We supply radio-controlled aircraft and spares to flying clubs and camera-flying schools.
We need a small electric flying wing that pupils fly from the picture of a camera on board, and often crash.

1. Volume is 200 a year. This is a cheap product: a low price matters more than finish.
2. Span is 760 mm, the class we list it in. Ready to fly, with the propeller in any position, it must pass between rack shelves 180 mm apart.
3. Flying mass is 600 g at most, with battery and camera equipment.
4. It carries a camera and video transmitter of 15 to 35 g together. The camera body is 19 mm square with a 14 mm lens barrel. Nothing of the aircraft may turn or stand in its view ahead.
5. It flies on our schools' packs: 14.8 V, 1300 mAh, 75 x 35 x 30 mm, 145 g, XT60 plug. Power is 400 W at most. Packs are changed on the field by hand, without tools.
6. One pack gives at least five minutes of mixed flying.
7. One person launches it by hand. Full thrust must exceed its weight. It lands on short, damp grass, without a runway.
8. Pitch and roll must stay under control from launch up to 30 m/s.
9. It withstands a 10 g pull-out.
10. The user balances it for any equipment in item 4, without ballast.
11. A pupil can mend the airframe with glue and a knife. The motor and speed controller can be changed without breaking the airframe.

The designer's answer:

## What 600 g and 10 g ask of the airframe

At 600 g the aircraft weighs 5.9 N. In a 10 g pull-out each wing half lifts 29 N. Its own weight takes back about 9 N, so 20 N reaches the body, acting about 160 mm from the middle. The pack presses on its tray with 145 g x 10 g = 14 N; with strap, plugs and a margin I take 20 N.

The wing has a 207.5 mm root chord and a 131.5 mm tip chord, so its area is 0.76 x 0.1695 = 0.129 m². With a lift coefficient of 0.8 it stalls near 9.7 m/s, a firm throw helped by thrust as soon as it is clear of the hand.

## Choices that set the layout

| Question | Chosen | Alternative, and why it loses |
|---|---|---|
| Airframe | 5 mm foam board, cut flat and formed | Moulded foam needs tools for every large piece, spread over 200 a year. Balsa and film take more handwork and are harder to mend on a field. |
| Propeller | Behind the body | In the nose it turns in the picture and, in a crash, meets the ground first. |
| Thrust line | 19 mm above the belly | To clear the ground, a 127 mm propeller needs its shaft 64 mm up. Those 45 mm x 9.5 N add 0.43 N m of nose-down pitch at full throttle. |
| Fins | Two, 85 mm each side of the middle | One fin of the same shape and total area is 1.4 times as tall. With a blade down, the height is about 190 mm, over the 180 mm limit. |
| Battery access | The whole nose slides off | A hatch for the pack and its travel would be 116 mm long, and the receiver would still be hidden behind it. |

The fins stand in fixed skin, inboard of the elevons. The blade tips clear them by 82.5 - 63.5 = 19 mm.

## A wing from flat board

The leading edge has a 10 mm outside radius. Bent with its papers on, the outer one would stretch by 2.5/7.5 = 33% and tear. Both papers are therefore peeled there, the core is formed hot, and a new paper is glued round it. The two rear creases are shallow and fold on scores.

The section is 24 mm thick at the root. Two board webs under its flat top facet make a box with the skins. At the body wall, bending is 20 N x 0.119 m = 2.4 N m. The halves meet in the middle, where tape under the seam takes 2.4/0.0215 = 112 N over 144 mm, or 0.8 N/mm.

The weaker place is the servo opening. At the servo's lugs it leaves about 6 mm of the 39 mm wide flat facet, where about 1.4 N m still acts if the lift is spread as an ellipse. The front web is notched there too, to 5 mm of its 12 mm height. The formed front, the rear facet and the glued-in servo must carry it. This needs a load test.

## Elevon torque at 30 m/s

Each elevon has 0.0115 m² and a 41 mm mean chord. Taking a hinge-moment coefficient of 0.012 per degree, at 551 Pa:

- 13° up from neutral, with 8° of reflex added, is 21° and needs 0.065 N m.
- 39° up is 47° in the same way and needs 0.15 N m.

The 9 g servo gives 0.05 N m continuously and 0.15 N m stalled. Through an 11.2 mm arm and a 12.5 mm horn, the elevon gets 0.056 and 0.167 N m. Full throw, 39°, comes close to stalling the servo at 30 m/s and is therefore for slow flight. The radio's low rate gives one third of the servo travel, about 13°, for fast flight. Even there, full up elevon is above the continuous torque and may be held only briefly.

The servo lies parallel to the hinge, so the rod works in one plane. Clearance of 0.05 mm in each hole gives about half a degree of play. The neutral elevon sits 8° above the rear facet, as the reflex that trims a tailless wing.

## Thrust into foam

A 2205 motor drives a 5 x 4 inch, three-blade propeller. At 25,000 rpm its peak 0.11 N m is 288 W at the shaft. That keeps to 400 W of supply only if motor and controller are at least 72% efficient, so it has to be measured on a full pack; above 400 W, the radio must limit the throttle. Expected thrust is 9.5 N, or 1.6 times the weight.

A 3 mm plywood firewall spreads this over the ends of the sides, deck and belly. At 0.3 N m each M3 screw clamps with about 500 N; a 9 mm washer keeps the pressure on the wood to 9 MPa. The 6 mm screws enter the motor base by 2.2 mm of its 3 mm.

## A nose that is also the battery door

The nose slides over a sleeve with 0.2 mm of play each side. Cloth tape 0.5 mm thick grips it, a bridge on the sleeve's top edges stops it drooping, and a hook-and-loop tab holds it underneath.

The pack shifts 41 mm on its tray. That moves the balance point by 145 x 41/600 = 10 mm at the full 600 g, and by 12 mm at 500 g. The target is about 32 mm behind the leading edge at the root, 17% of the mean chord, where the edge paper ends and fingertips feel it.

## Materials and processes

Laser cutting needs no dies, which suits 200 a year.

| Pieces | Material | Process and what it asks |
|---|---|---|
| Skins, webs, elevons, fins, body, nose | Foam board | Laser; constant 5 mm thickness, tabs and slots for location |
| Leading edge, cheeks, nose band | Foam board | Papers peeled, core formed hot |
| Elevon bevel, lower leading edge | Foam board | Router after the laser |
| Edge, cheek, nose and deck papers | Kraft paper, 0.15 mm | Laser, glued on after forming |
| Firewall, horns | Plywood | Laser; horn holes drilled and countersunk |
| Pushrods | 1.2 mm spring steel | Wire bending |
| Hinges, seams, belly cover | PET filament tape | Bought |

Motor, servos, controller, radio, camera and connectors are bought.

## Leads and cooling air

At 400 W the pack gives 27 A. The controller carries 35 A, the XT60 pair 60 A and the motor bullets 40 A. Servo leads run between the webs. The camera lead has slack, so the nose can come off before it is unplugged. Air enters at the nose and leaves through the deck, past the controller. There is no fuse, because a blown one would also take the radio.

## Building and changing parts

1. Join the lower skins, add webs, spacers and servo pads, then close the upper skins.
2. Glue in the sleeve, thread the sides over the wing tips and fit the belly.
3. Fit fins, hinged elevons and linkages.
4. Fit firewall, motor and controller, then the deck and tapes.
5. Fit receiver, pack and nose. The propeller goes on last, after the control check.

A ball-end driver reaches two motor screws through the deck outlet and two through a belly slot under the tape. The motor plugs part at the outlet. Once the receiver is out of the way, the controller draws out forwards by its power leads.

## Check against the brief

| Need | Verdict |
|---|---|
| 1 Volume, price | Suited to 200 a year; not costed |
| 2 Span, height | Met: 760 mm; 112 + 45 = 157 mm with a blade down |
| 3 Mass | Estimated at 470 to 580 g, depending on the board and equipment; to be weighed |
| 4 Camera | Met: 19 mm body on its shelf, 14 mm barrel in a 15 mm wide hole with its front level with the nose, propeller behind |
| 5 Pack and power | Pack and hand access met; current to be measured |
| 6 Five minutes | To be tested: 80% of 19.2 Wh allows 185 W on average |
| 7 Launch, grass | To be tested: expected thrust is 1.6 times the weight; the throw and landing on the blades are open |
| 8 Control | To be tested: by calculation, torque at low rate suffices for short inputs at 30 m/s |
| 9 10 g | To be tested, at the servo opening first |
| 10 Balance | Missed by estimate, to be tested: in light board, 35 g of equipment may leave it at about 15% of the mean chord with the pack fully aft, ahead of the 17% mark. Before release the motor has to move aft, on a longer tail than the model that follows has. The missing 2% is 3.4 mm at about 490 g, so the 42 g of motor, propeller and firewall would have to go some 40 mm aft. The exact length has to be worked out with the chosen board weighed, as the pack must still balance the lightest equipment from the front of its tray |
| 11 Repair | Met for motor and controller access; glued board joints can be mended |

The propeller reaches 45 mm below the belly. That comes with the low thrust line, and landing on it stays open. The controller's brake stays off so that grass can turn a blade aside, but two of the three then still reach 14 mm down. If blades or shaft fail in landing tests, a two-blade propeller has to be matched to the motor. In a hand launch, though, the blades follow the thrower's fingers past the belly, so the launch instructions have it thrown with the radio's throttle cut on, and the motor started only once it is clear of the hand; the height lost has to be tested. Light equipment with the pack fully aft may balance behind 20% of the mean chord, which I set as the rear limit, so the mark must be checked before flight. The reflex is an estimate until the first flight. Servos and air openings are unsealed, so this is no aircraft for rain. Under the nose the kraft paper lies bare on damp grass; it needs tape or varnish, which isn't in the model yet.

design.py (build123d, millimetres) builds the pieces and their assembly, and ends with product, the parts list, where each made piece names the folder of its shop programs. Its other words: bodies: what moves as one, the first standing still; joins: how the copies of a body hold; joints: a tree, each at 0 in the pose drawn; holds_by: the pair that keeps a setting, or hand, or load; loops: pins that close a linkage; cables: drawn only; order: each copy with the way it comes from, and how far; show: about six seconds of the product at work; comes_out: pulls right out; along: threaded on before the wire is fixed; flexes: a piece that bends as the hinge; in_place: wound, tied or threaded where it sits; yearly: how many are made in a year; spec: the ratings, loads, sizes and flows of such a product; drives: what moves each axis; tools: tool points with their payload; balances: it walks, flies, swims or balances. Part 1 of 2:

FILE: design.py
"""Foam board plank flying wing with twin fins, two elevons, a pusher propeller and a camera in its nose."""

from functools import cache
from math import asin, atan, atan2, cos, degrees, pi, radians, sin, tan

from build123d import *


# The airframe is laid out from its belly and the wing's leading edge: x to the left tip, y aft, z up.
BOARD = 5  # foam core between two kraft papers
TAPE = 0.15
# Board can't be rolled tightly with its papers on. The wing's leading edge and the nose are formed hot from the peeled core, and their outer paper
# is glued on afterwards; it runs unbroken round the leading edge and over the corners, as that of a folded board does
PAPER = 0.15
GLUE = 0.1  # glue line, and play of a tab in its slot
HOOK_TAPE = 1.5  # both halves of a low hook-and-loop tape

# Wing. A pair of sizes gives y in the middle and at the tip.
HALF_SPAN = 380
WING_Z = 12  # flat underside
LEADING_EDGE = (-0.5, 5)
CREASES = ((24, 17), (44.5, 37), (89, 63))
HINGE = (153.5, 103.5)
TRAILING_EDGE = (207, 136.5)
NOSE_CORNER_Z = 24  # where the front facet, drawn on, meets the leading edge
FACET_SLOPES = (22, 6, 0, -8)
FOLD_R = 2 * BOARD  # outside of the leading edge and the creases; the two skins meet there under the paper
CHIN_R = 4  # underside of the leading edge
LOWER_SKIN_X = 330  # beyond it the upper skin alone forms the tip
TIP_R = HALF_SPAN - LOWER_SKIN_X  # the tip keeps the wing's section and does not curl down
LOWER_SKIN_SHORT = 2  # ahead of the hinge
BALANCE_Y = 32  # 17% of the mean chord; the leading edge's paper ends here under the wing, where the fingertips feel it
SPACER_W = 8
FRONT_SPAR_Y = 44  # two webs, which make a box with the skins
REAR_SPAR_AHEAD = 3  # of the last crease
SPAR_L = 320
SPAR_TABS = (70, 260)  # in slots of the lower skin
TAB_L = 24
LUG_NOTCH_W = 5  # in the front web
LEAD_HOLE = (10, 12)  # the servo's lead comes up here
LEAD_HOLE_AT = (25, 60)
AERIAL_HOLE_AT = (26, 32)  # in the right wing
JOINT_TAPE_W = 38

# Elevons
ELEVON_X = 97
ELEVON_END_GAP = 2
HINGE_GAP = 0.5  # the lower strip of tape fills it
HINGE_TAPE_W = 25
BEVEL = 4.7  # at 45 degrees under the hinge
REFLEX = 8  # degrees above the rear facet: the elevon lies parallel to the underside, which trims the wing at about 12 m/s
ELEVON_THROW = 42

# Horns and pushrods. The horn's sizes run aft from the hinge and up from the elevon.
HORN_X = 133.5
HORN_T = 1.5
HORN_OUTLINE = ((1, 0.3, 0), (-3.5, 6, 1), (-3.5, 16.5, 2.5), (30, 1.5, 0.5), (30, 0, 0))
HORN_TAB = (14, 28)
HORN_SET = 1  # the tab slides so far each way in its slot, which sets the reflex before the glue takes
HORN_SLOT_W = HORN_T + 2 * GLUE
HORN_HOLES = (12.5, 9.5, 6.5)
ROD_D = 1.2  # music wire
ROD_HOLE_D = 1.25  # drilled, in horn and servo arm: the elevon has half a degree of play
ROD_HOLE_MOUTH = 2  # countersunk from both sides, so that the bends thread through
ROD_BEND_R = 2 * ROD_D
ROD_STEP = 2 * ROD_BEND_R + 0.8  # of each Z-bend; its straight is as long as the land of the hole
ROD_TAIL = 5

# Fins
FIN_X = 85
FIN_FOOT_Y = 100
FIN_OUTLINE = ((231, 112, 85), (286, 111, 0), (262, 0, 38))
FIN_SKID = ((150, 0, 60), (118, WING_Z - 3, 2), (118, WING_Z, 0))  # grips the wing from below
FIN_SLOT_Y = 160  # fin and upper skin are halved into each other from here back

# Fuselage. Outlines are corners with their radii; the side view is the inside of band, deck and belly.
# Band, deck and belly are glued between the walls, and paper or tape goes on over the walls' edges in place of folds
BODY_HALF = 41
TAIL_Y = 223.5
TAIL_HALF = 24.5
TAIL_Z = 32.5
TAPER_Y = 58
TAPER_R = 60
JOINT_TOP = (48, 53.5)
JOINT_GAP = 1.5  # between band and deck
JOINT_BOTTOM_Y = -4
JOINT_CURVE = ((45, 47.5, 6), (-7, 38, 22), (-17, 19, 15))
NOSE_OUTLINE = ((-62, 64, 350), (-156, 53.5, 62), (-191, 24, 15), (-161, BOARD, 40))
NOSE_PLAN = ((BODY_HALF, -166, 70), (17, -200, 0))
INLET = ((3, -122.5, 1.5), (5.5, -114, 20), (12.5, -104, 12), (13.5, -96, 1.5))
OUTLET_Y = (155, 199)
OUTLET_D = (17, 13)
LENS_Z = 25.5
LENS_HOLE = (15, 20.5)  # on the outer face; it closes to a round inside the curve
TAIL_TAPE_W = 20  # on the body
TAIL_TAPE_LAP = 5  # turned in over the firewall's face, which it holds against the blow of a landing
BELLY_TABS_Y = (85, 150)  # in notches of the sides
DRIVER_SLOT_W = 20  # in the belly, under the belly strip
DRIVER_SLOT_Y = (170, 206)

# Sleeve, battery tray, camera shelf and nose bridge
SLEEVE_Y = (-125, 55)
SLEEVE_FRONT_Z = 44
SLEEVE_PLAY = 0.2  # in the nose, on each of its four sides
SLEEVE_LEAD_IN = 22  # over this length its front is drawn in at the sides and the bottom, and over 8 more at the top
SLEEVE_TOE = 3
SLEEVE_BEND_R = 20
LINING = (30, 60, 0.5)  # two layers of tape on the sleeve, which the cheeks squeeze; a layer more or less sets the grip
LINING_AT = (-55, 34)
TRAY_Z = 8  # a pack 35 high and the strap's lap pass under the bridge
TRAY_Y = (-124, -2)
TRAY_TABS_Y = (-80, -25)
SHELF_Y = (-170, -127)
SHELF_TAB_Y = -133
BRIDGE_Y = (-85, -55)
NOSE_TAB_L = 12  # of shelf and bridge, in slots under the cheeks' paper
NOSE_TRAVEL = 180

# Firewall
FIREWALL_T = 3
MOTOR_Z = 19
MOTOR_CLOCKING = -45  # brings two screws in line with the outlet and two with the belly's slot
SHAFT_HOLE_D = 7
SCREW_HOLE_D = 3.4
WIRE_HOLE_D = 8  # a bullet plug passes beside two leads
WIRE_HOLE_AT = (15.2, 9.2)  # from the shaft: in the upper right corner, outside the bell
TENON_W = 20  # the belly's tongue in the firewall

# 9 g micro servo, with a 21-tooth spline
SERVO_X = 115  # underside of the lugs
SERVO_Y = 64.5  # output; it lies parallel to the hinge, so that the rod works in one plane
SERVO_L, SERVO_W, SERVO_UP, SERVO_DOWN = 22.8, 12.2, 6.8, 15.9
SERVO_AXIS = 6.1  # from the nearer end
LUG_L, LUG_T, LUG_PITCH, LUG_HOLE_D = 32.3, 2.5, 27.8, 2
COLLAR_D, COLLAR_H, GEAR_COVER_D = 11.6, 4, 5.6
SPLINE_D, SPLINE_H, SPLINE_TEETH = 4.8, 3, 21
ARM_L, ARM_T, ARM_HUB_D, ARM_TIP_D = 18, 1.5, 7.2, 3.6
ARM_HOLES = (8.5, 11.2, 13.7, 16.2)
SERVO_PLAY = 0.25
SERVO_THROW = 45  # at high rate; the radio's low rate, for fast flight, gives a third of it

# 2205 outrunner: 16 x 19 M3 base, M5 shaft
BELL_D, MOTOR_H, MOTOR_BASE_D, MOTOR_BASE_T = 27.9, 17.2, 25.6, 3
STATOR_D, STATOR_H, BEARING_TUBE_D, MOTOR_SHAFT_D = 22, 5, 8.8, 4.4
STUD_D, STUD_L, PROP_SEAT_D = 5, 13, 11
MOTOR_HOLES = ((9.5, 0), (-9.5, 0), (0, 8), (0, -8))
SCREW_D, SCREW_L, SCREW_HEAD_D, SCREW_HEAD_H, SCREW_KEY = 3, 6, 5.5, 3, 2.5  # ISO 4762; it enters the base 2.2 of the 3 allowed, and stops 1.2 short of the coils
WASHER_D, WASHER_HOLE_D, WASHER_T = 9, 3.2, 0.8  # ISO 7093; at 0.3 N m it presses on the plywood with 9 MPa
NUT_AF, NUT_H, NUT_THREAD_L = 8, 5, 3.5  # DIN 985; the stud stands 2 out of it

# Propeller, 5 x 4 inches. Blade rows are radius, chord and thickness.
PROP_PITCH = 102
BLADES = 3
BLADE_ROWS = ((4.5, 6.5, 2.4), (12, 10.5, 2), (22, 15, 1.5), (36, 14.5, 1.2), (50, 11, 0.9), (59, 7.5, 0.7), (63.5, 3, 0.5))
BLADE_ROOT_ANGLE = 42
BLADE_Z = 3.5
HUB_D, HUB_H = 13, 6

# Equipment, as width, length and height
BATTERY = (35, 75, 30)
CELLS = 4
BATTERY_Y = -55  # the pack shifts 16 aft and 25 forward on its pad, which moves the balance point by 12
BATTERY_PAD = (25, 100, HOOK_TAPE)
STRAP_W, STRAP_T = 20, 1.5
CONTROLLER = (24, 36, 1.6)
CONTROLLER_Y = 81
RECEIVER = (20, 26, 11)
RECEIVER_Y = 33
PLUG_SLOTS = (-0.5, -2.5, 2.5, 0.5)  # right servo, throttle, left servo and video, in pitches from the middle
SERVO_PLUG = (2.5, 14, 7.8)  # three pins at 2.54
PIN_PITCH = 2.54
PLUG_DEPTH = 5
PLUG_GRIP = 0.04
XT60 = (15.6, 16, 8.2)
XT60_PITCH = 7.2
XT60_Y = -32  # the pair lies on the pack, on its own leads, where the fingers reach both halves
BULLET_D, BULLET_PIN_D, BULLET_PIN_L, BULLET_CUP_L = 4.5, 3, 7, 6
BULLET_Y, BULLET_PITCH = 172, 5
MOTOR_LEAD_D = 2
TRANSMITTER = (20, 28, 1.2)
TRANSMITTER_AT = (-80, 28)
VIDEO_PLUG = (6, 5, 3)
CAMERA = (19, 11, 19)
LENS_D, LENS_L, LENS_THREAD_D = 14, 16, 12  # M12 lens mount
LENS_Y = -186
NOSE_TAB = (20, 50, HOOK_TAPE)  # hook-and-loop across the joint, peeled off the belly before the nose is drawn
AERIAL_D, VIDEO_AERIAL_L = 1.2, 40
AERIAL_TIP_X = 200  # the receiver's coaxial aerial ends in the right wing, ahead of the spar; its last 31 are bare
WIRE_D = 1.1  # of the thin leads
BALANCE_PLUG = (14.8, 7.5, 4)  # JST XH, five pins
BALANCE_PLUG_AT = (-25, -74)

FLYING_HEIGHT = 14.1

INSIDE_HALF = BODY_HALF - BOARD
WING_FLOOR = WING_Z + BOARD
SLEEVE_HALF = INSIDE_HALF - SLEEVE_PLAY
SERVO_Z = WING_FLOOR + BOARD + GLUE + SERVO_W / 2
SERVO_MIDDLE = SERVO_AXIS - SERVO_L / 2
ARM_TOP = SERVO_UP + COLLAR_H + SPLINE_H + 1.2
MOTOR_Y = TAIL_Y + FIREWALL_T
PACK_Z = TRAY_Z + BOARD + BATTERY_PAD[2]
DECK_SLOPE = (TAIL_Z - JOINT_TOP[1]) / (TAIL_Y - JOINT_TOP[0])
TAPER_ANGLE = degrees(atan2(BODY_HALF - TAIL_HALF, TAIL_Y - TAPER_Y))
SHELF_Z = LENS_Z - CAMERA[2] / 2
BRIDGE_Z = JOINT_TOP[1] + SLEEVE_PLAY
FAR = 500


def outline(*corners):
    """A face through corners (u, v) or (u, v, radius)."""
    with BuildSketch() as sketch:
        with BuildLine():
            Polyline(*[corner[:2] for corner in corners], close=True)
        make_face()
        for u, v, *radius in corners:
            if radius and radius[0]:
                fillet(sketch.vertices().sort_by_distance((u, v, 0))[0], radius[0])
    return sketch.sketch


def symmetric(*half):
    """A face through these corners and their mirror images."""
    return outline(*half, *[(-x, *rest) for x, *rest in reversed(half)])


def swept(line, x):
    """The y of a spanwise line at station x."""
    return line[0] + (line[1] - line[0]) * x / HALF_SPAN


def sweep_angle(line):
    return degrees(atan2(line[1] - line[0], HALF_SPAN))


def wing_corners(x):
    """The upper surface at station x, from the nose corner over the creases to the trailing edge."""
    corners = [Vector(x, swept(LEADING_EDGE, x), NOSE_CORNER_Z)]
    for line, slope in zip((*CREASES, TRAILING_EDGE), FACET_SLOPES):
        y = swept(line, x)
        corners.append(Vector(x, y, corners[-1].Z + (y - corners[-1].Y) * tan(radians(slope))))
    return corners


ROOT, TIP = wing_corners(0), wing_corners(HALF_SPAN)
FRONT = Plane(ROOT[0], z_dir=(TIP[0] - ROOT[0]).cross(Vector(0, 0, 1)))
FACETS = [Plane(a, x_dir=b - a, z_dir=(b - a).cross(c - a)) for a, b, c in zip(ROOT, TIP, ROOT[1:])]
REAR_FACET = FACETS[-1]


def height_on(plane, x, y):
    return plane.origin.Z - (plane.z_dir.X * (x - plane.origin.X) + plane.z_dir.Y * (y - plane.origin.Y)) / plane.z_dir.Z


def wing_top(x, y):
    return min(height_on(facet, x, y) for facet in FACETS)


def hinge_point(x):
    return Vector(x, swept(HINGE, x), wing_top(x, swept(HINGE, x)))


HINGE_AXIS = (hinge_point(HALF_SPAN) - hinge_point(0)).normalized()
HINGE_PLANE = Plane(hinge_point(ELEVON_X), x_dir=HINGE_AXIS, z_dir=REAR_FACET.z_dir)
ELEVON_PLANE = Plane(HINGE_PLANE.location * Rot(REFLEX, 0, 0))
SERVO_PLANE = Plane((SERVO_X, SERVO_Y, SERVO_Z), x_dir=(-HINGE_AXIS.Y, HINGE_AXIS.X, 0), z_dir=HINGE_AXIS)
SERVO_PLAN = Pos(SERVO_X, SERVO_Y) * Rot(0, 0, sweep_angle(HINGE))
SERVO_PAD = SERVO_PLAN * Pos((SERVO_UP - SERVO_DOWN) / 2, SERVO_MIDDLE, WING_FLOOR)
ARM_PIN = SERVO_PLANE.from_local_coords((0, ARM_HOLES[1], ARM_TOP - ARM_T / 2))
HORN_PLANE = Plane(hinge_point(HORN_X), x_dir=ELEVON_PLANE.y_dir, z_dir=HINGE_AXIS)
HORN_PIN = HORN_PLANE.from_local_coords((0, HORN_HOLES[0], 0))
ROD_PLANE = Plane(ARM_PIN, x_dir=HINGE_AXIS, z_dir=HINGE_AXIS.cross(HORN_PIN - ARM_PIN))
REAR_SPAR_PLANE = Plane(Pos(0.2, CREASES[2][0] - REAR_SPAR_AHEAD, WING_FLOOR) * Rot(0, 0, sweep_angle(CREASES[2])) * Rot(90, 0, 0))
FRONT_SPAR_PLANE = Plane(Pos(0, FRONT_SPAR_Y, WING_FLOOR) * Rot(90, 0, 0))


def sides(plane):
    """The places of a piece that is its own mirror image about its XY plane: on the left, and on the right."""
    flip = lambda v: Vector(-v.X, v.Y, v.Z)
    return plane.location, Plane(flip(plane.origin), x_dir=flip(plane.x_dir), z_dir=-flip(plane.z_dir)).location


def mirrored(piece):
    with BuildPart() as other:
        add(piece.mirror(Plane.YZ))
    return other.part


def trimmed(faces, region):
    """What lies of these faces within a solid."""
    return [part for face in faces if (common := face & region) for part in common.faces()]


def wing_opening(x, end_x, end_y):
    """The wing's section with its paper and glue line, for a wall at station x that runs on to (end_x, end_y)."""
    nose, *creases, _ = wing_corners(x)
    room = PAPER + GLUE
    return outline((BALANCE_Y, WING_Z), (BALANCE_Y, WING_Z - PAPER), (nose.Y - room, WING_Z - PAPER, CHIN_R), (nose.Y - room, nose.Z + room, FOLD_R),
                   *[(crease.Y, crease.Z + room) for crease in creases if crease.Y < end_y],
                   (end_y, wing_top(end_x, end_y) + 2 * GLUE), (end_y, WING_Z))


def rod_holes(heights, thickness):
    """What the drill and the countersink take out of a plate that lies about the XY plane."""
    r, mouth, half = ROD_HOLE_D / 2, ROD_HOLE_MOUTH / 2, thickness / 2
    with BuildPart() as hole:
        with BuildSketch(Plane.XZ):
            add(outline((0, -half), (mouth, -half), (r, mouth - r - half), (r, half + r - mouth), (mouth, half), (0, half)))
        revolve(axis=Axis.Z)
    return [Pos(0, height) * hole.part for height in heights]


# ---- Wing

@cache
def wing_surface():
    """The outside of the left wing: underside, chin, leading edge, four facets and the folds between them."""
    with BuildPart() as wing:
        with Locations((HALF_SPAN / 2, 90, WING_Z)):
            Box(HALF_SPAN + 20, 260, 60, align=(Align.CENTER, Align.CENTER, Align.MIN))
        for plane in (FRONT, *FACETS):
            split(bisect_by=plane, keep=Keep.BOTTOM)
        fillet([edge for edge in wing.edges() if edge.length > HALF_SPAN and edge.center().Z > NOSE_CORNER_Z - 1], FOLD_R)
        fillet(wing.edges().group_by(Axis.Z)[0].sort_by(Axis.Y)[0], CHIN_R)
    return [face for face in wing.faces() if abs(face.normal_at().X) < 0.5 and face.normal_at().Y < 0.5]


@cache
def wing_plan():
    """The room that the left upper skin lies in: its outline from above, with the round of the tip."""
    hinge = lambda x: (x, swept(HINGE, x) - HINGE_GAP / 2)
    centre_x = ELEVON_X - ELEVON_END_GAP
    with BuildPart() as plan:
        with BuildSketch(Plane.XY.offset(WING_FLOOR)):
            add(outline((HALF_SPAN, -10), (0, -10), (0, TRAILING_EDGE[0]), (centre_x, swept(TRAILING_EDGE, centre_x)), hinge(centre_x), hinge(HALF_SPAN)))
        extrude(amount=50)
        with BuildSketch(Plane(Pos(HALF_SPAN, swept(LEADING_EDGE, LOWER_SKIN_X), WING_FLOOR) * Rot(45, 0, 0))):
            with Locations((-TIP_R, TIP_R - 0.2)):
                Rectangle(2 * TIP_R, 2 * TIP_R, align=(Align.MIN, Align.MAX))
                Circle(TIP_R, mode=Mode.SUBTRACT)
        extrude(amount=100, both=True, mode=Mode.SUBTRACT)
    return plan.part


def upper_skin(aerial):
    window_x = (-SERVO_DOWN - SERVO_PLAY, ARM_TOP + 2.5)
    with BuildPart() as plan:
        add(wing_plan())
        with BuildSketch():
            with Locations(SERVO_PLAN):
                with Locations((sum(window_x) / 2, SERVO_MIDDLE)):
                    Rectangle(window_x[1] - window_x[0], SERVO_L + 2 * SERVO_PLAY)
                with Locations((LUG_T / 2, SERVO_MIDDLE)):
                    Rectangle(LUG_T + 2 * SERVO_PLAY, LUG_L + 2 * SERVO_PLAY)
                with Locations((window_x[1], 0)):
                    Rectangle(BOARD, 2 * ARM_HOLES[1], align=(Align.MAX, Align.CENTER))  # the arm swings here
            with Locations((FIN_X, FIN_SLOT_Y)):
                Rectangle(BOARD + 2 * GLUE, FAR, align=(Align.CENTER, Align.MIN))
            with Locations(LEAD_HOLE_AT):
                RectangleRounded(*LEAD_HOLE, 3)
            if aerial:
                add(aerial_hole())
        extrude(amount=100, mode=Mode.SUBTRACT)
    with BuildPart() as skin:
        add(Solid.thicken(Shell(trimmed(wing_surface(), plan.part)), -BOARD))
        split(bisect_by=Plane.YZ)
    return skin.part


def aerial_hole():
    with BuildSketch() as hole:
        with Locations(AERIAL_HOLE_AT):
            Circle(BOARD / 2)
    return hole.sketch


def make_left_upper_skin():
    return upper_skin(aerial=False)


def make_right_upper_skin():
    return mirrored(upper_skin(aerial=True))


def edge_paper(aerial):
    """From the balance line under the wing, round the leading edge and up to the second crease; it begins beside the joint tapes."""
    with BuildPart() as plan:
        add(wing_plan())
        with BuildSketch():
            add(outline((0, -10), (LOWER_SKIN_X, -10), (LOWER_SKIN_X, BALANCE_Y), (0, BALANCE_Y)))
        extrude(amount=WING_FLOOR)
        split(bisect_by=Plane.YZ.offset(JOINT_TAPE_W / 2))
        if aerial:
            with BuildSketch(Plane.XY.offset(WING_FLOOR)):
                add(aerial_hole())
            extrude(amount=50, mode=Mode.SUBTRACT)
    faces = [face for face in trimmed(wing_surface(), plan.part) if face.center().Y < CREASES[1][1]]
    with BuildPart() as paper:
        add(Solid.thicken(Shell(faces), PAPER))
    return paper.part


def make_left_edge_paper():
    return edge_paper(aerial=False)


def make_right_edge_paper():
    return mirrored(edge_paper(aerial=True))


def lower_skin_end(x):
    return swept(HINGE, x) - LOWER_SKIN_SHORT


def make_left_lower_skin():
    with BuildPart() as skin:
        with BuildSketch(Plane.XY.offset(WING_Z)):
            add(outline((0, LEADING_EDGE[0]), (LOWER_SKIN_X, swept(LEADING_EDGE, LOWER_SKIN_X)), (LOWER_SKIN_X, lower_skin_end(LOWER_SKIN_X)), (0, lower_skin_end(0))))
            for spar in (FRONT_SPAR_PLANE, REAR_SPAR_PLANE):
                with Locations(*[tuple(spar.from_local_coords((u, 0, 0)))[:2] for u in SPAR_TABS]):
                    Rectangle(TAB_L + 2 * GLUE, BOARD + 2 * GLUE, rotation=degrees(asin(spar.x_dir.Y)), mode=Mode.SUBTRACT)
        extrude(amount=BOARD)
        fillet(skin.edges().group_by(Axis.Z)[0].sort_by(Axis.Y)[0], CHIN_R)
    return skin.part


def make_right_lower_skin():
    return mirrored(make_left_lower_skin())


def spar_profile(plane):
    """A web that stands in its slots in the lower skin and carries the flat facet."""
    ends = [plane.from_local_coords((u, 0, BOARD / 2)) for u in (0, SPAR_L)]
    root, tip = [wing_top(end.X, end.Y) - BOARD - WING_FLOOR - GLUE for end in ends]
    with BuildSketch() as web:
        add(outline((0, 0), (SPAR_L, 0), (SPAR_L, tip), (0, root)))
        with Locations(*[(u, 0) for u in SPAR_TABS]):
            Rectangle(TAB_L, BOARD, align=(Align.CENTER, Align.MAX))
    return web.sketch


def make_front_spar():
    with BuildPart() as spar:
        with BuildSketch():
            add(spar_profile(FRONT_SPAR_PLANE))
            with Locations((SERVO_PLANE.from_local_coords((FRONT_SPAR_Y - SERVO_Y, 0, LUG_T / 2)).X, BOARD)):
                Rectangle(LUG_NOTCH_W, SERVO_W, align=(Align.CENTER, Align.MIN), mode=Mode.SUBTRACT)  # takes the servo's lug
        extrude(amount=BOARD / 2, both=True)
    return spar.part


def make_rear_spar():
    with BuildPart() as spar:
        with BuildSketch():
            add(spar_profile(REAR_SPAR_PLANE))
        extrude(amount=BOARD / 2, both=True)
    return spar.part


def spacer_corners():
    """The strip lies where the skins are one board apart; the glue's bead fills the slope ahead of its rear edge."""
    seat = REAR_FACET.offset(-BOARD)
    rear = lambda x: (WING_FLOOR + BOARD - height_on(seat, x, 0)) / tan(radians(FACET_SLOPES[-1]))
    return [(x, rear(x) - ahead) for x, ahead in ((0, 0), (0, SPACER_W), (LOWER_SKIN_X, SPACER_W), (LOWER_SKIN_X, 0))]


def make_left_spacer():
    with BuildPart() as spacer:
        with BuildSketch(Plane.XY.offset(WING_FLOOR)):
            add(outline(*spacer_corners()))
        extrude(amount=BOARD)
    return spacer.part


def make_right_spacer():
    return mirrored(make_left_spacer())


def make_servo_pad():
    # lifts the servo level with the upper skin
    with BuildPart() as pad:
        with BuildSketch():
            Rectangle(SERVO_UP + SERVO_DOWN, SERVO_L)
        extrude(amount=BOARD / 2, both=True)
    return pad.part


def horn_slot():
    """The centres of the slot's two ends, on the elevon."""
    x = ELEVON_PLANE.to_local_coords(HORN_PIN).X
    return Vector(x, HORN_TAB[0] - HORN_SET), Vector(x, HORN_TAB[1] + HORN_SET)


@cache
def make_left_elevon():
    corners = [(x, swept(line, x)) for x, line in ((ELEVON_X, HINGE), (HALF_SPAN, HINGE), (HALF_SPAN, TRAILING_EDGE), (ELEVON_X, TRAILING_EDGE))]
    flat = [ELEVON_PLANE.to_local_coords(Vector(x, y, height_on(ELEVON_PLANE, x, y))) for x, y in corners]
    with BuildPart() as elevon:
        with BuildSketch():
            add(outline(*[(corner.X, max(corner.Y, HINGE_GAP / 2)) for corner in flat]))
            front, rear = horn_slot()
            SlotCenterPoint((front + rear) / 2, rear, HORN_SLOT_W, mode=Mode.SUBTRACT)
        extrude(amount=-BOARD)
        chamfer(elevon.edges().group_by(Axis.Z)[0].sort_by(Axis.Y)[0], BEVEL)
    return elevon.part


def make_right_elevon():
    return mirrored(make_left_elevon())


HINGE_TAPE_L = (HALF_SPAN - ELEVON_X) / HINGE_AXIS.X - 4


def make_hinge_tape():
    # The lower strip sticks to the skin's edge, to the upper strip through the gap, and to the bevel, so that no load can peel the hinge
    raised = lambda u, v: tuple(Vector(u, v).rotate(Axis.Z, REFLEX))[:2]
    leg, gap, land = HINGE_TAPE_W / 2, HINGE_GAP / 2, BOARD - BEVEL
    under = [(-leg, 0), (0, 0), raised(leg, 0)]
    with BuildPart() as tape:
        with BuildSketch():
            add(outline(*under, *[(u, v + TAPE) for u, v in reversed(under)]))
            add(outline((-gap, -BOARD), (-gap, TAPE / 2), raised(gap, TAPE / 2), raised(gap, -land), raised(gap + BEVEL, -BOARD), raised(gap + BEVEL - TAPE, -BOARD - TAPE / 2),
                        raised(gap - TAPE, -land - TAPE / 2), (gap - TAPE, -TAPE), (TAPE - gap, -TAPE), (TAPE - gap, -BOARD)))
        extrude(amount=HINGE_TAPE_L / 2, both=True)
    return tape.part


def make_lower_joint_tape():
    with BuildPart() as tape:
        with Locations((0, CHIN_R + 1, 0)):
            Box(JOINT_TAPE_W, lower_skin_end(JOINT_TAPE_W / 2) - CHIN_R - 1, TAPE, align=(Align.CENTER, Align.MIN, Align.MAX))
    return tape.part


def make_upper_joint_tape():
    start, end = ROOT[0].Y + FOLD_R, CREASES[2][0] - REAR_SPAR_AHEAD
    with BuildPart() as tape:
        with Locations((0, start, 0)):
            Box(JOINT_TAPE_W / 2, end - start, 50, align=Align.MIN)
        for facet in FACETS[:3]:
            split(bisect_by=facet.offset(TAPE), keep=Keep.BOTTOM)
        with BuildPart(mode=Mode.SUBTRACT):
            Box(FAR, FAR, FAR)
            for facet in FACETS[:3]:
                split(bisect_by=facet, keep=Keep.BOTTOM)
        mirror(about=Plane.YZ)
    return tape.part


def make_fin():
    seat = lambda y: (y, wing_top(FIN_X - BOARD / 2, y))
    slot_end = FIN_SLOT_Y + GLUE + (seat(FIN_SLOT_Y)[1] - WING_Z) * tan(radians(FACET_SLOPES[-1]))
    with BuildPart() as fin:
        with BuildSketch():
            add(outline(seat(FIN_FOOT_Y), *FIN_OUTLINE, *FIN_SKID, (slot_end, WING_Z), seat(FIN_SLOT_Y + GLUE)))
        extrude(amount=BOARD / 2, both=True)
    return fin.part


def make_horn():
    with BuildPart() as horn:
        with BuildSketch():
            add(outline(*HORN_OUTLINE, (HORN_TAB[1], 0), (HORN_TAB[1], -BOARD, 1), (HORN_TAB[0], -BOARD, 1), (HORN_TAB[0], HORN_OUTLINE[0][1])))
        extrude(amount=HORN_T / 2, both=True)
        add(rod_holes(HORN_HOLES, HORN_T), mode=Mode.SUBTRACT)
    return horn.part


def rod_corners():
    """The wire's corners, from the tail at the servo arm to the tail at the horn."""
    horn, step, tail = ROD_PLANE.to_local_coords(HORN_PIN), Vector(ROD_STEP / 2, 0), Vector(0, ROD_TAIL)
    return [-step - tail, -step, step, horn + step, horn - step, horn - step + tail]


def make_pushrod():
    with BuildPart() as rod:
        with BuildLine() as path:
            FilletPolyline(*rod_corners(), radius=ROD_BEND_R)
        with BuildSketch(Plane(rod_corners()[0], z_dir=(0, 1, 0))):
            Circle(ROD_D / 2)
        sweep(path=path.wire())
    return rod.part


# ---- Fuselage

def body_half(y):
    return BODY_HALF + (TAIL_HALF - BODY_HALF) * (y - TAPER_Y) / (TAIL_Y - TAPER_Y)


def body_plan(inset):
    """The fuselage from above, so far inside its walls' outer face."""
    with BuildSketch() as plan:
        add(symmetric((body_half(TAIL_Y + inset), TAIL_Y + inset), (BODY_HALF, TAPER_Y, TAPER_R), *NOSE_PLAN))
        if inset:
            offset(amount=-inset, kind=Kind.INTERSECTION)
    return plan.sketch


@cache
def fuselage_form(inset=0):
    """The outside of the fuselage; with an inset of one board, what lies between its walls."""
    with BuildPart() as form:
        with BuildSketch():
            add(body_plan(inset))
        extrude(amount=100, both=True)
        with BuildSketch(Plane.YZ):
            add(outline((TAIL_Y, BOARD), (TAIL_Y, TAIL_Z), JOINT_TOP, *NOSE_OUTLINE))
            offset(amount=BOARD, kind=Kind.INTERSECTION)
        extrude(amount=100, both=True, mode=Mode.INTERSECT)
    return form.part


def flank():
    return [face for face in fuselage_form().faces() if face.normal_at().X > 0.5]


def rim(inset):
    return [face for face in fuselage_form(inset).faces() if abs(face.normal_at().X) < 0.5 and face.center().Y < TAIL_Y - 1]


def joint_side(way):
    """All that lies ahead of (-1) or behind (1) the nose joint, in side view."""
    return outline((JOINT_TOP[0], 100), JOINT_TOP, *JOINT_CURVE, (JOINT_BOTTOM_Y, BOARD), (JOINT_BOTTOM_Y, -10), (way * FAR, -10), (way * FAR, 100))


def cheek_face(slots):
    with BuildPart() as nose:
        with BuildSketch(Plane.YZ):
            add(joint_side(-1))
            if slots:
                with Locations((SHELF_TAB_Y, SHELF_Z - BOARD / 2), (sum(BRIDGE_Y) / 2, BRIDGE_Z + BOARD / 2)):
                    Rectangle(NOSE_TAB_L + 2 * GLUE, BOARD + GLUE, mode=Mode.SUBTRACT)
        extrude(amount=100)
    return Shell(trimmed(flank(), nose.part))


def make_left_cheek():
    with BuildPart() as cheek:
        add(Solid.thicken(cheek_face(slots=True), -BOARD))
    return cheek.part


def make_right_cheek():
    return mirrored(make_left_cheek())


def make_left_cheek_paper():
    with BuildPart() as paper:
        add(Solid.thicken(cheek_face(slots=False), PAPER))
    return paper.part


def make_right_cheek_paper():
    return mirrored(make_left_cheek_paper())


def band_face(inset):
    end = JOINT_TOP[0] - JOINT_GAP
    with BuildPart() as nose:
        with BuildSketch(Plane.YZ):
            add(outline((end, 100), (end, LENS_Z), (JOINT_BOTTOM_Y, LENS_Z), (JOINT_BOTTOM_Y, -10), (-FAR, -10), (-FAR, 100)))
        extrude(amount=100, both=True)
        with BuildSketch(Plane.XY.offset(40)):
            add(symmetric(*INLET))
        extrude(amount=40, mode=Mode.SUBTRACT)
        with BuildSketch(Plane.XZ.offset(-SHELF_Y[1])):
            with Locations((0, LENS_Z)):
                Ellipse(LENS_HOLE[0] / 2, LENS_HOLE[1] / 2)
        extrude(amount=100, mode=Mode.SUBTRACT)
    return Shell(trimmed(rim(inset), nose.part))


def make_nose_band():
    with BuildPart() as band:
        add(Solid.thicken(band_face(BOARD), -BOARD))
    return band.part


def make_nose_paper():
    with BuildPart() as paper:
        add(Solid.thicken(band_face(0), PAPER))
    return paper.part


def make_left_side():
    end_x = body_half(TRAILING_EDGE[0]) - BOARD
    with BuildPart() as body:
        with BuildSketch(Plane.YZ):
            add(joint_side(1))
            add(wing_opening(INSIDE_HALF, end_x, swept(TRAILING_EDGE, end_x) + 1), mode=Mode.SUBTRACT)
            with Locations(*[(y, 0) for y in BELLY_TABS_Y]):
                Rectangle(TAB_L + 2 * GLUE, 2 * BOARD, mode=Mode.SUBTRACT)
        extrude(amount=100)
    with BuildPart() as side:
        add(Solid.thicken(Shell(trimmed(flank(), body.part)), -BOARD))
    return side.part


def make_right_side():
    return mirrored(make_left_side())


def deck_face(inset):
    front, rear = OUTLET_Y[0] + OUTLET_D[0] / 2, OUTLET_Y[1] - OUTLET_D[1] / 2
    lean = asin((OUTLET_D[0] - OUTLET_D[1]) / 2 / (rear - front))
    touch = [(d / 2 * cos(lean), y + d / 2 * sin(lean)) for d, y in zip(OUTLET_D, (front, rear))]
    other = [(-x, y) for x, y in touch]
    with BuildPart() as body:
        with BuildSketch():
            add(symmetric((100, JOINT_TOP[0]), (100, FAR)))
            with BuildSketch(mode=Mode.SUBTRACT):
                with BuildLine():
                    ThreePointArc(other[0], (0, OUTLET_Y[0]), touch[0])
                    Line(*touch)
                    ThreePointArc(touch[1], (0, OUTLET_Y[1]), other[1])
                    Line(*other)
                make_face()
        extrude(amount=100)
    return trimmed([max(rim(inset), key=lambda face: face.center().Y + 100 * face.normal_at().Z)], body.part)


def make_deck():
    with BuildPart() as deck:
        extrude(deck_face(BOARD), amount=-BOARD)
    return deck.part


def make_deck_paper():
    # glued to the deck first; its margins rest on the sides' edges and set the deck flush
    with BuildPart() as paper:
        extrude(deck_face(0), amount=PAPER)
    return paper.part


def make_belly():
    with BuildPart() as belly:
        with BuildSketch():
            add(body_plan(BOARD))
            add(symmetric((100, JOINT_BOTTOM_Y), (100, FAR)), mode=Mode.INTERSECT)
            with Locations((0, TAIL_Y)):
                Rectangle(TENON_W, 2 * FIREWALL_T)
            for side in (1, -1):
                with Locations(*[Pos(side * body_half(y), y) * Rot(0, 0, side * TAPER_ANGLE) * Pos(-side * BOARD, 0) for y in BELLY_TABS_Y]):
                    Rectangle(2 * BOARD, TAB_L)
            with Locations((0, sum(DRIVER_SLOT_Y) / 2)):
                SlotOverall(DRIVER_SLOT_Y[1] - DRIVER_SLOT_Y[0], DRIVER_SLOT_W, rotation=90, mode=Mode.SUBTRACT)
        extrude(amount=BOARD)
    return belly.part


def make_belly_strip():
    # covers the belly and the sides' edges, takes the wear of landing, and is peeled back to reach the motor's screws
    with BuildPart() as strip:
        with BuildSketch():
            add(body_plan(0))
            add(symmetric((100, JOINT_BOTTOM_Y), (100, MOTOR_Y - TAIL_TAPE_W)), mode=Mode.INTERSECT)
        extrude(amount=-TAPE)
    return strip.part


def make_tail_tape():
    start = MOTOR_Y - TAIL_TAPE_W
    top = lambda y: TAIL_Z + (BOARD + PAPER) / cos(atan(DECK_SLOPE)) + DECK_SLOPE * (y - TAIL_Y)
    with BuildPart() as tape:
        for skin, mode in ((TAPE, Mode.ADD), (0, Mode.SUBTRACT)):
            for y, station in ((start, start), (TAIL_Y, TAIL_Y), (MOTOR_Y + skin, TAIL_Y)):
                with BuildSketch(Plane.XZ.offset(-y)):
                    with Locations((0, top(station) / 2)):
                        Rectangle(2 * (body_half(station) + skin), top(station) + 2 * skin)
            loft(ruled=True, mode=mode)
        with BuildSketch(Plane.XZ.offset(-MOTOR_Y)):
            with Locations((0, top(TAIL_Y) / 2)):
                Rectangle(2 * (TAIL_HALF - TAIL_TAPE_LAP), top(TAIL_Y) - 2 * TAIL_TAPE_LAP)
        extrude(amount=1, both=True, mode=Mode.SUBTRACT)
    return tape.part


def make_firewall():
    top = TAIL_Z + BOARD - MOTOR_Z
    with BuildPart() as firewall:
        with BuildSketch():
            add(outline((-TAIL_HALF, -MOTOR_Z, 1), (TAIL_HALF, -MOTOR_Z, 1), (TAIL_HALF, top, 1), (-TAIL_HALF, top, 1)))
            with Locations((0, -MOTOR_Z)):
                Rectangle(TENON_W + 2 * GLUE, 2 * BOARD, mode=Mode.SUBTRACT)
            Circle(SHAFT_HOLE_D / 2, mode=Mode.SUBTRACT)
            with Locations(Rot(0, 0, MOTOR_CLOCKING)), Locations(*MOTOR_HOLES):
                Circle(SCREW_HOLE_D / 2, mode=Mode.SUBTRACT)
            with Locations(WIRE_HOLE_AT):
                Circle(WIRE_HOLE_D / 2, mode=Mode.SUBTRACT)
        extrude(amount=-FIREWALL_T)
    return firewall.part


def sleeve_plan(inset):
    """The sleeve from above, so far inside its outer faces."""
    front, rear = SLEEVE_Y
    half = SLEEVE_HALF - inset
    return symmetric((half, rear), (half, front + SLEEVE_LEAD_IN, SLEEVE_BEND_R - inset), (half - SLEEVE_TOE, front))


def make_left_sleeve_side():
    (front, rear), low = SLEEVE_Y, BOARD + SLEEVE_PLAY
    with BuildPart() as sleeve:
        with BuildSketch(Plane.YZ):
            add(outline((front + 1, low + SLEEVE_TOE, 3), (front + SLEEVE_LEAD_IN, low), (JOINT_BOTTOM_Y, low), (JOINT_BOTTOM_Y + 2, BOARD), (rear - 1, BOARD),
                        (rear - 1, JOINT_TOP[1] + DECK_SLOPE * (rear - 1 - JOINT_TOP[0])), JOINT_TOP, (front + SLEEVE_LEAD_IN + 8, JOINT_TOP[1], 30), (front + 1, SLEEVE_FRONT_Z, 5)))
            add(wing_opening(SLEEVE_HALF - BOARD, SLEEVE_HALF - BOARD, rear), mode=Mode.SUBTRACT)
            with Locations(*[(y, TRAY_Z + BOARD / 2 + GLUE) for y in TRAY_TABS_Y]):
                Rectangle(TAB_L + 2 * GLUE, BOARD + 2 * GLUE, mode=Mode.SUBTRACT)
        extrude(amount=100)
    with BuildPart() as form:
        with BuildSketch():
            add(sleeve_plan(0))
        extrude(amount=100)
    with BuildPart() as side:
        add(Solid.thicken(Shell(trimmed([face for face in form.faces() if face.normal_at().X > 0.5], sleeve.part)), -BOARD))
    return side.part


def make_right_sleeve_side():
    return mirrored(make_left_sleeve_side())


def make_battery_tray():
    with BuildPart() as tray:
        with BuildSketch():
            add(sleeve_plan(BOARD + GLUE))
            add(symmetric(*[(100, y) for y in TRAY_Y]), mode=Mode.INTERSECT)
            with Locations(*[(0, y) for y in TRAY_TABS_Y]):
                Rectangle(2 * SLEEVE_HALF - 1, TAB_L)
            with Locations((0, BATTERY_Y)), GridLocations(BATTERY[0] + BOARD, 0, 2, 1):
                RectangleRounded(BOARD, STRAP_W + 2, 1, mode=Mode.SUBTRACT)
        extrude(amount=BOARD)
    return tray.part


def make_camera_shelf():
    with BuildPart() as shelf:
        with BuildSketch():
            add(body_plan(BOARD))
            add(symmetric(*[(100, y) for y in SHELF_Y]), mode=Mode.INTERSECT)
            with Locations((0, SHELF_TAB_Y)):
                Rectangle(2 * BODY_HALF - 1, NOSE_TAB_L)
        extrude(amount=-BOARD)
    return shelf.part


def make_nose_bridge():
    # rides on the sleeve's top edges and keeps the nose from drooping
    with BuildPart() as bridge:
        with BuildSketch():
            Rectangle(2 * INSIDE_HALF, BRIDGE_Y[1] - BRIDGE_Y[0])
            Rectangle(2 * BODY_HALF - 1, NOSE_TAB_L)
        extrude(amount=BOARD)
    return bridge.part


# ---- Bought: servos

def make_servo_case():
    with BuildPart() as case:
        with BuildSketch(Plane.XY.offset(-SERVO_DOWN)):
            with Locations((SERVO_MIDDLE, 0)):
                RectangleRounded(SERVO_L, SERVO_W, 0.6)
        extrude(amount=SERVO_UP + SERVO_DOWN)
        with BuildSketch(Plane.XY.offset(3.6), Plane.XY.offset(-10.2)):  # seams between lid, middle and floor
            with Locations((SERVO_MIDDLE, 0)):
                Rectangle(SERVO_L + 1, SERVO_W + 1)
                Rectangle(SERVO_L - 0.5, SERVO_W - 0.5, mode=Mode.SUBTRACT)
        extrude(amount=0.25, mode=Mode.SUBTRACT)
        with BuildSketch():
            with Locations((SERVO_MIDDLE, 0)):
                RectangleRounded(LUG_L, SERVO_W, 1)
                with GridLocations(LUG_PITCH, 0, 2, 1):
                    Circle(LUG_HOLE_D / 2, mode=Mode.SUBTRACT)
        extrude(amount=LUG_T)
        with BuildSketch(Plane.XY.offset(SERVO_UP)):
            Circle(COLLAR_D / 2)
            with Locations((-COLLAR_D / 2 - 0.8, 0)):
                Circle(GEAR_COVER_D / 2)
        extrude(amount=COLLAR_H)
        with Locations((0, 0, SERVO_UP + COLLAR_H)):
            Hole(SPLINE_D / 2 + 0.05, COLLAR_H)
    return case.part


def make_servo_output():
    with BuildPart() as output:
        with BuildSketch(Plane.XY.offset(SERVO_UP + 0.05)):
            Circle(SPLINE_D / 2)
        extrude(amount=COLLAR_H + SPLINE_H - 0.05)
        with Locations((0, 0, SERVO_UP + COLLAR_H + SPLINE_H / 2 + 0.2)), PolarLocations(SPLINE_D / 2, SPLINE_TEETH):
            Box(0.5, 0.3, SPLINE_H - 0.4, mode=Mode.SUBTRACT)
    return output.part


def make_servo_arm():
    hub_z = SERVO_UP + COLLAR_H + 0.5
    tip = ARM_L - ARM_TIP_D / 2
    with BuildPart() as arm:
        with BuildSketch(Plane.XY.offset(hub_z)):
            Circle(ARM_HUB_D / 2)
        extrude(amount=ARM_TOP - hub_z)
        with BuildSketch(Plane.XY.offset(ARM_TOP)):
            add(outline((-ARM_HUB_D / 2 + 0.5, 0), (ARM_HUB_D / 2 - 0.5, 0), (ARM_TIP_D / 2, tip), (-ARM_TIP_D / 2, tip)))
            with Locations((0, tip)):
                Circle(ARM_TIP_D / 2)
            with Locations(*[(0, radius) for radius in ARM_HOLES]):
                Circle(0.5, mode=Mode.SUBTRACT)
        extrude(amount=-ARM_T)
        with Locations((0, 0, ARM_TOP - ARM_T / 2)):  # the second hole is drilled out for the rod
            add(rod_holes(ARM_HOLES[1:2], ARM_T), mode=Mode.SUBTRACT)
        with BuildSketch(Plane.XY.offset(hub_z)):
            Circle(SPLINE_D / 2)
        extrude(amount=SPLINE_H - 0.5, mode=Mode.SUBTRACT)
        with Locations((0, 0, ARM_TOP + 0.5)):  # head of the arm's screw
            Cylinder(1.8, 1)
            with PolarLocations(0, 2, angular_range=180):
                Box(2.4, 0.5, 1, mode=Mode.SUBTRACT)
    return arm.part


# ---- Bought: motor and propeller

def make_motor_base():
    with BuildPart() as base:
        with BuildSketch():
            Circle(MOTOR_BASE_D / 2)
            with PolarLocations(MOTOR_BASE_D / 2, 4, 45):
                Circle(4.35, mode=Mode.SUBTRACT)
            with Locations(*MOTOR_HOLES):
                Circle(SCREW_D / 2, mode=Mode.SUBTRACT)
        extrude(amount=MOTOR_BASE_T)
        with BuildSketch():
            Circle(BEARING_TUBE_D / 2)
        extrude(amount=MOTOR_H - 3)
        Hole(MOTOR_SHAFT_D / 2 + 0.05)
    return base.part


def make_motor_stator():
    with BuildPart() as stator:
        with Locations((0, 0, (MOTOR_BASE_T + MOTOR_H - 2.6) / 2)):
            Cylinder(STATOR_D / 2, STATOR_H)
            Cylinder(STATOR_D / 2 - 1, MOTOR_H - MOTOR_BASE_T - 3.4)  # the coils stand out at both ends
            Cylinder(BEARING_TUBE_D / 2, MOTOR_H, mode=Mode.SUBTRACT)
            with PolarLocations(STATOR_D / 2 - 1.8, 12):
                Box(6.6, 0.9, MOTOR_H, mode=Mode.SUBTRACT)
    return stator.part


def make_motor_bell():
    with BuildPart() as bell:
        with BuildSketch(Plane.XY.offset(MOTOR_BASE_T + 0.5)):
            Circle(BELL_D / 2)
            Circle(STATOR_D / 2 + 2, mode=Mode.SUBTRACT)
            with PolarLocations(STATOR_D / 2 + 1.2, 14):  # magnets
                Rectangle(1.9, 4)
        extrude(amount=MOTOR_H - MOTOR_BASE_T - 3)
        with BuildSketch(Plane.XY.offset(MOTOR_H - 2.5)):
            Circle(BELL_D / 2)
            with PolarLocations(8.5, 6, 30):
                RectangleRounded(4.9, 4.8, 0.9, mode=Mode.SUBTRACT)
        extrude(amount=1.5)
        chamfer(bell.edges().group_by(Axis.Z)[-1].sort_by(SortBy.LENGTH)[-1], 0.6)
        for diameter, start, end in ((PROP_SEAT_D, MOTOR_H - 2.5, MOTOR_H), (MOTOR_SHAFT_D, 0.5, MOTOR_H), (STUD_D, MOTOR_H, MOTOR_H + STUD_L)):
            with BuildSketch(Plane.XY.offset(start)):
                Circle(diameter / 2)
            extrude(amount=end - start)
        chamfer(bell.edges().group_by(Axis.Z)[-1], 0.5)
    return bell.part


def make_propeller():
    with BuildPart() as blade:
        for radius, chord, thickness in BLADE_ROWS:
            twist = min(degrees(atan(PROP_PITCH / (2 * pi * radius))), BLADE_ROOT_ANGLE)
            with BuildSketch(Plane(Pos(0, radius, BLADE_Z) * Rot(-90, 0, 0) * Rot(0, 0, -twist))):
                with BuildLine():  # a cambered section, convex toward the nose
                    ThreePointArc((-chord / 2, 0), (0, 0.8 * thickness), (chord / 2, 0))
                    ThreePointArc((chord / 2, 0), (0, -0.2 * thickness), (-chord / 2, 0))
                make_face()
        loft()
    with BuildPart() as propeller:
        with BuildSketch():
            Circle(HUB_D / 2)
        extrude(amount=HUB_H)
        with PolarLocations(0, BLADES):
            add(blade.part)
        Hole(STUD_D / 2 + 0.025)
    return propeller.part


def make_propeller_nut():
    with BuildPart() as nut:
        with BuildSketch():
            RegularPolygon(NUT_AF / 2, 6, major_radius=False)
        extrude(amount=NUT_THREAD_L)
        with BuildSketch():
            Circle(NUT_AF / 2 - 0.1)
        extrude(amount=NUT_H)
        fillet(nut.edges().group_by(Axis.Z)[-1], 0.8)
        Hole(STUD_D / 2)
    return nut.part


def make_motor_screw():
    with BuildPart() as screw:
        Cylinder(SCREW_HEAD_D / 2, SCREW_HEAD_H, align=(Align.CENTER, Align.CENTER, Align.MIN))
        Cylinder(SCREW_D / 2, SCREW_L, align=(Align.CENTER, Align.CENTER, Align.MAX))
        with BuildSketch(Plane.XY.offset(SCREW_HEAD_H)):
            RegularPolygon(SCREW_KEY / 2, 6, major_radius=False)
        extrude(amount=-SCREW_HEAD_H / 2, mode=Mode.SUBTRACT)
    return screw.part


def make_motor_washer():
    with BuildPart() as washer:
        Cylinder(WASHER_D / 2, WASHER_T, align=(Align.CENTER, Align.CENTER, Align.MIN))
        Hole(WASHER_HOLE_D / 2)
    return washer.part


# ---- Bought: supply, radio and camera

def block(size, radius=0):
    """A rounded block of this width, length and height, standing on its origin."""
    with BuildPart() as part:
        Box(*size, align=(Align.CENTER, Align.CENTER, Align.MIN))
        if radius:
            fillet(part.edges().filter_by(Axis.Y), radius)
    return part.part


def make_battery():
    with BuildPart() as pack:
        add(block(BATTERY, 2))
        with Locations(*[(x, 0, BATTERY[2] * k / CELLS) for x in (-BATTERY[0] / 2, BATTERY[0] / 2) for k in range(1, CELLS)]):
            Box(0.8, BATTERY[1], 0.8, rotation=(0, 45, 0), mode=Mode.SUBTRACT)  # the sleeve shrinks in between the cells
    return pack.part


def make_battery_pad():
    return block(BATTERY_PAD)


def make_battery_strap():
    inside = (BATTERY[0], BOARD + BATTERY_PAD[2] + BATTERY[2])
    with BuildPart() as strap:
        with BuildSketch(Plane.XZ):
            with Locations((0, inside[1] / 2)):
                RectangleRounded(inside[0] + 2 * STRAP_T, inside[1] + 2 * STRAP_T, STRAP_T + 0.2)
                Rectangle(*inside, mode=Mode.SUBTRACT)
        extrude(amount=STRAP_W / 2, both=True)
    return strap.part


def xt60_section(inset=0):
    w, h = XT60[0] / 2 - inset, XT60[2] / 2 - inset
    return outline((-w, -h), (w - 2.5, -h), (w, 2.5 - h), (w, h - 2.5), (w - 2.5, h), (-w, h))  # the cut corners key it


def make_controller_plug():
    with BuildPart() as plug:
        with BuildSketch(Plane.XZ):
            add(xt60_section())
        extrude(amount=-XT60[1])
        with BuildSketch(Plane.XZ):
            add(xt60_section(0.9))
        extrude(amount=-XT60[1] / 2, mode=Mode.SUBTRACT)
    return plug.part


def make_battery_plug():
    with BuildPart() as plug:
        with BuildSketch(Plane.XZ):
            add(xt60_section())
        extrude(amount=XT60[1] / 2)
        with BuildSketch(Plane.XZ):
            add(xt60_section(0.9))
        extrude(amount=0.5 - XT60[1] / 2)
    return plug.part


def make_phase_socket():
    with BuildPart() as socket:
        with BuildSketch(Plane.XZ):
            Circle(BULLET_D / 2)
        extrude(amount=BULLET_PIN_L + BULLET_CUP_L)
        with BuildSketch(Plane.XZ):
            Circle(BULLET_PIN_D / 2)
        extrude(amount=BULLET_PIN_L + 0.5, mode=Mode.SUBTRACT)
    return socket.part

def make_phase_plug():
    with BuildPart() as plug:
        with BuildSketch(Plane.XZ):
            Circle(BULLET_PIN_D / 2)
        extrude(amount=BULLET_PIN_L)
        chamfer(plug.edges().group_by(Axis.Y)[0], 0.5)
        with BuildSketch(Plane.XZ):
            Circle(BULLET_D / 2)
        extrude(amount=-BULLET_CUP_L)
    return plug.part


def on_wing(x, y, facet, height):
    """A place so high over a facet of the wing, and sloping with it."""
    return Pos(x, y, height_on(FACETS[facet], abs(x), y)) * Rot(FACET_SLOPES[facet], 0, 0) * Pos(0, 0, height)


def ridge_pad(width, length, facet):
    """Hook-and-loop tape, pressed down over the ridge of the centre joint."""
    fall = width / 2 * FACETS[facet].z_dir.X
    with BuildPart() as pad:
        with BuildSketch(Plane.XZ):
            add(outline((-width / 2, 0), (-width / 2, -HOOK_TAPE - fall), (0, -HOOK_TAPE), (width / 2, -HOOK_TAPE - fall), (width / 2, 0)))
        extrude(amount=length / 2, both=True)
    return pad.part


def make_controller_pad():
    return ridge_pad(CONTROLLER[0] - 4, CONTROLLER[1] / 2, 2)


def make_receiver_pad():
    return ridge_pad(RECEIVER[0], RECEIVER[1] - 10, 1)


def make_controller_board():
    with BuildPart() as board:
        add(block(CONTROLLER))
        with BuildSketch(Plane.XY.offset(CONTROLLER[2])):
            with Locations((0, 7)), GridLocations(7, 8, 3, 2):  # three half bridges
                Rectangle(5, 6)
            with Locations((-5, -7)):  # processor
                Rectangle(5, 5)
        extrude(amount=1)
        with Locations((5, -8, CONTROLLER[2])):  # choke of the 5 V regulator
            add(block((6, 6, 3)))
    return board.part


def make_controller_heat_sink():
    with BuildPart() as sink:
        with Locations((0, 7, CONTROLLER[2] + 1)):
            add(block((CONTROLLER[0] - 2, 16, 3.5)))
            with Locations((0, 0, 1)), GridLocations(3, 0, 7, 1):
                Box(1.8, 16, 3, align=(Align.CENTER, Align.CENTER, Align.MIN), mode=Mode.SUBTRACT)
    return sink.part


def make_controller_capacitor():
    with BuildPart() as capacitor:
        with BuildSketch(Plane.XZ.offset(CONTROLLER[1] / 2 - 3)):
            with Locations((-3, CONTROLLER[2] + 4)):
                Circle(4)
        extrude(amount=14)
        fillet(capacitor.edges().filter_by(GeomType.CIRCLE), 0.6)
        with Locations((-3, 2 - CONTROLLER[1] / 2, CONTROLLER[2])):
            add(block((4, 2, 1)))
    return capacitor.part


def make_receiver():
    with BuildPart() as receiver:
        add(block(RECEIVER, 1))
        with Locations((0, -RECEIVER[1] / 2, RECEIVER[2] / 2)):  # bay for six plugs
            Box(6 * PIN_PITCH, 2 * PLUG_DEPTH, SERVO_PLUG[2] - PLUG_GRIP, mode=Mode.SUBTRACT)
        with Locations((6, 8, RECEIVER[2])):  # bind button
            Cylinder(1.2, 0.6)
    return receiver.part


def make_servo_plug():
    with BuildPart() as plug:
        Box(*SERVO_PLUG, align=(Align.CENTER, Align.MAX, Align.CENTER))
        chamfer(plug.edges().filter_by(Axis.Y).group_by(Axis.X)[0], 0.5)  # keys it
    return plug.part


def make_transmitter():
    with BuildPart() as transmitter:
        add(block(TRANSMITTER))
        with Locations((0, 3, TRANSMITTER[2])):  # screening can
            add(block((TRANSMITTER[0] - 3, 18, 2.5)))
        with BuildSketch(Plane.XZ.offset(2 - TRANSMITTER[1] / 2)):  # aerial
            with Locations((-6, TRANSMITTER[2] + 1)):
                Circle(AERIAL_D / 2)
        extrude(amount=-VIDEO_AERIAL_L)
        with Locations((0, 2 - TRANSMITTER[1] / 2, TRANSMITTER[2])):  # socket for the camera's lead
            add(block((VIDEO_PLUG[0] + 2, 4, VIDEO_PLUG[2] + 1)))
        with Locations((0, 0.5 - TRANSMITTER[1] / 2, TRANSMITTER[2] + 0.5)):
            add(block((VIDEO_PLUG[0] - PLUG_GRIP, *VIDEO_PLUG[1:])), mode=Mode.SUBTRACT)
    return transmitter.part


def make_transmitter_pad():
    return block((TRANSMITTER[0] - 2, TRANSMITTER[1] - 2, HOOK_TAPE))


def make_video_plug():
    with BuildPart() as plug:
        add(block(VIDEO_PLUG))
        with BuildSketch(Plane.XZ):  # the three wires run through to the socket's pins
            with Locations((0, VIDEO_PLUG[2] / 2)):
                SlotCenterToCenter(2 * WIRE_D, WIRE_D + GLUE)
        extrude(amount=VIDEO_PLUG[1], both=True, mode=Mode.SUBTRACT)
    return plug.part


def make_camera():
    with BuildPart() as camera:
        with BuildSketch(Plane.XZ.offset(-LENS_L)):
            RectangleRounded(CAMERA[0], CAMERA[2], 2)
        extrude(amount=-CAMERA[1])
        with BuildSketch():  # barrel with its bezel, lens and lock ring
            r, thread = LENS_D / 2, LENS_THREAD_D / 2
            with BuildLine():
                Polyline((4.5, 1.2), (r - 1, 0), (r, 0), (r, 5), (thread, 5), (thread, LENS_L - 3), (r, LENS_L - 3), (r, LENS_L), (0, LENS_L), (0, 0.2))
                TangentArc((0, 0.2), (4.5, 1.2), tangent=(1, 0))
            make_face()
        revolve(axis=Axis.Y)
    return camera.part


def make_balance_plug():
    with BuildPart() as plug:
        add(block(BALANCE_PLUG))
        with Locations((0, BALANCE_PLUG[1] / 2, BALANCE_PLUG[2] / 2)), GridLocations(2.5, 0, CELLS + 1, 1):
            Box(1.2, 6, 1.2, mode=Mode.SUBTRACT)
    return plug.part


def make_sleeve_lining():
    return block(LINING)


def make_nose_tab():
    return block(NOSE_TAB)


# ---- Places

FLYING = Pos(0, 0, FLYING_HEIGHT)
upright = lambda x: sides(Plane.YZ.offset(x))
SERVOS = SERVO_PLANE.location, sides(SERVO_PLANE)[1] * Rot(180, 0, 0)
ARMS = SERVOS[0], SERVOS[1] * Rot(0, 0, 180)
RIGHT_ELEVON = sides(ELEVON_PLANE)[1] * Rot(0, 180, 0)
HINGE_TAPES = sides(Plane(HINGE_PLANE.from_local_coords((HINGE_TAPE_L / 2 + 2, 0, 0)), x_dir=HINGE_PLANE.y_dir, z_dir=HINGE_AXIS))
MOTOR = Plane((0, MOTOR_Y, MOTOR_Z), x_dir=(-1, 0, 0), z_dir=(0, 1, 0)).location
MOTOR_BASE = MOTOR * Rot(0, 0, MOTOR_CLOCKING)
WASHERS = [MOTOR_BASE * Pos(x, y, -FIREWALL_T) * Rot(180, 0, 0) for x, y in MOTOR_HOLES]
PACK = Pos(0, BATTERY_Y, PACK_Z)
ESC = on_wing(0, CONTROLLER_Y, 2, TAPE + HOOK_TAPE)
RADIO = on_wing(0, RECEIVER_Y, 1, TAPE + HOOK_TAPE)
PLUGS = [RADIO * Pos(k * PIN_PITCH, PLUG_DEPTH - RECEIVER[1] / 2, RECEIVER[2] / 2) for k in PLUG_SLOTS]
BULLETS = [on_wing(k * BULLET_PITCH, BULLET_Y, 3, BULLET_D / 2 + TAPE) for k in (-1, 0, 1)]
LEAD_EXIT = MOTOR * Rot(0, 0, degrees(atan2(WIRE_HOLE_AT[1], WIRE_HOLE_AT[0])))
COUPLING = Pos(0, XT60_Y, PACK_Z + BATTERY[2] + XT60[2] / 2)
VIDEO = Pos(SLEEVE_HALF - BOARD - HOOK_TAPE, *TRANSMITTER_AT) * Rot(0, -90, 0)
BALANCE = Pos(BALANCE_PLUG_AT[0] - BALANCE_PLUG[2] / 2, BALANCE_PLUG_AT[1], TRAY_Z + BOARD + BALANCE_PLUG[0] / 2) * Rot(0, 90, 0)
VIDEO_SOCKET = VIDEO * Pos(0, 0.5 - TRANSMITTER[1] / 2, TRANSMITTER[2] + 0.5)

if __name__ == "__main__":
    assembly = Compound(children=[
        FLYING * make_left_upper_skin(),  # Left upper skin-1
        FLYING * make_right_upper_skin(),  # Right upper skin-1
        FLYING * make_left_lower_skin(),  # Left lower skin-1
        FLYING * make_right_lower_skin(),  # Right lower skin-1
        FLYING * make_left_edge_paper(),  # Left edge paper-1
        FLYING * make_right_edge_paper(),  # Right edge paper-1
        *[FLYING * place * make_front_spar() for place in sides(FRONT_SPAR_PLANE)],  # Front spar
        *[FLYING * place * make_rear_spar() for place in sides(REAR_SPAR_PLANE)],  # Rear spar
        FLYING * make_left_spacer(),  # Left spacer-1
        FLYING * make_right_spacer(),  # Right spacer-1
        *[FLYING * place * make_servo_pad() for place in sides(Plane(SERVO_PAD * Pos(0, 0, BOARD / 2)))],  # Servo pad
        FLYING * Pos(0, 0, WING_Z) * make_lower_joint_tape(),  # Lower joint tape-1
        FLYING * make_upper_joint_tape(),  # Upper joint tape-1
        FLYING * ELEVON_PLANE.location * make_left_elevon(),  # Left elevon-1
        FLYING * RIGHT_ELEVON * make_right_elevon(),  # Right elevon-1
        *[FLYING * place * make_hinge_tape() for place in HINGE_TAPES],  # Hinge tape
        *[FLYING * place * make_horn() for place in sides(HORN_PLANE)],  # Horn
        *[FLYING * place * make_pushrod() for place in sides(ROD_PLANE)],  # Pushrod
        *[FLYING * place * make_fin() for place in upright(FIN_X)],  # Fin
        FLYING * make_left_side(),  # Left side-1
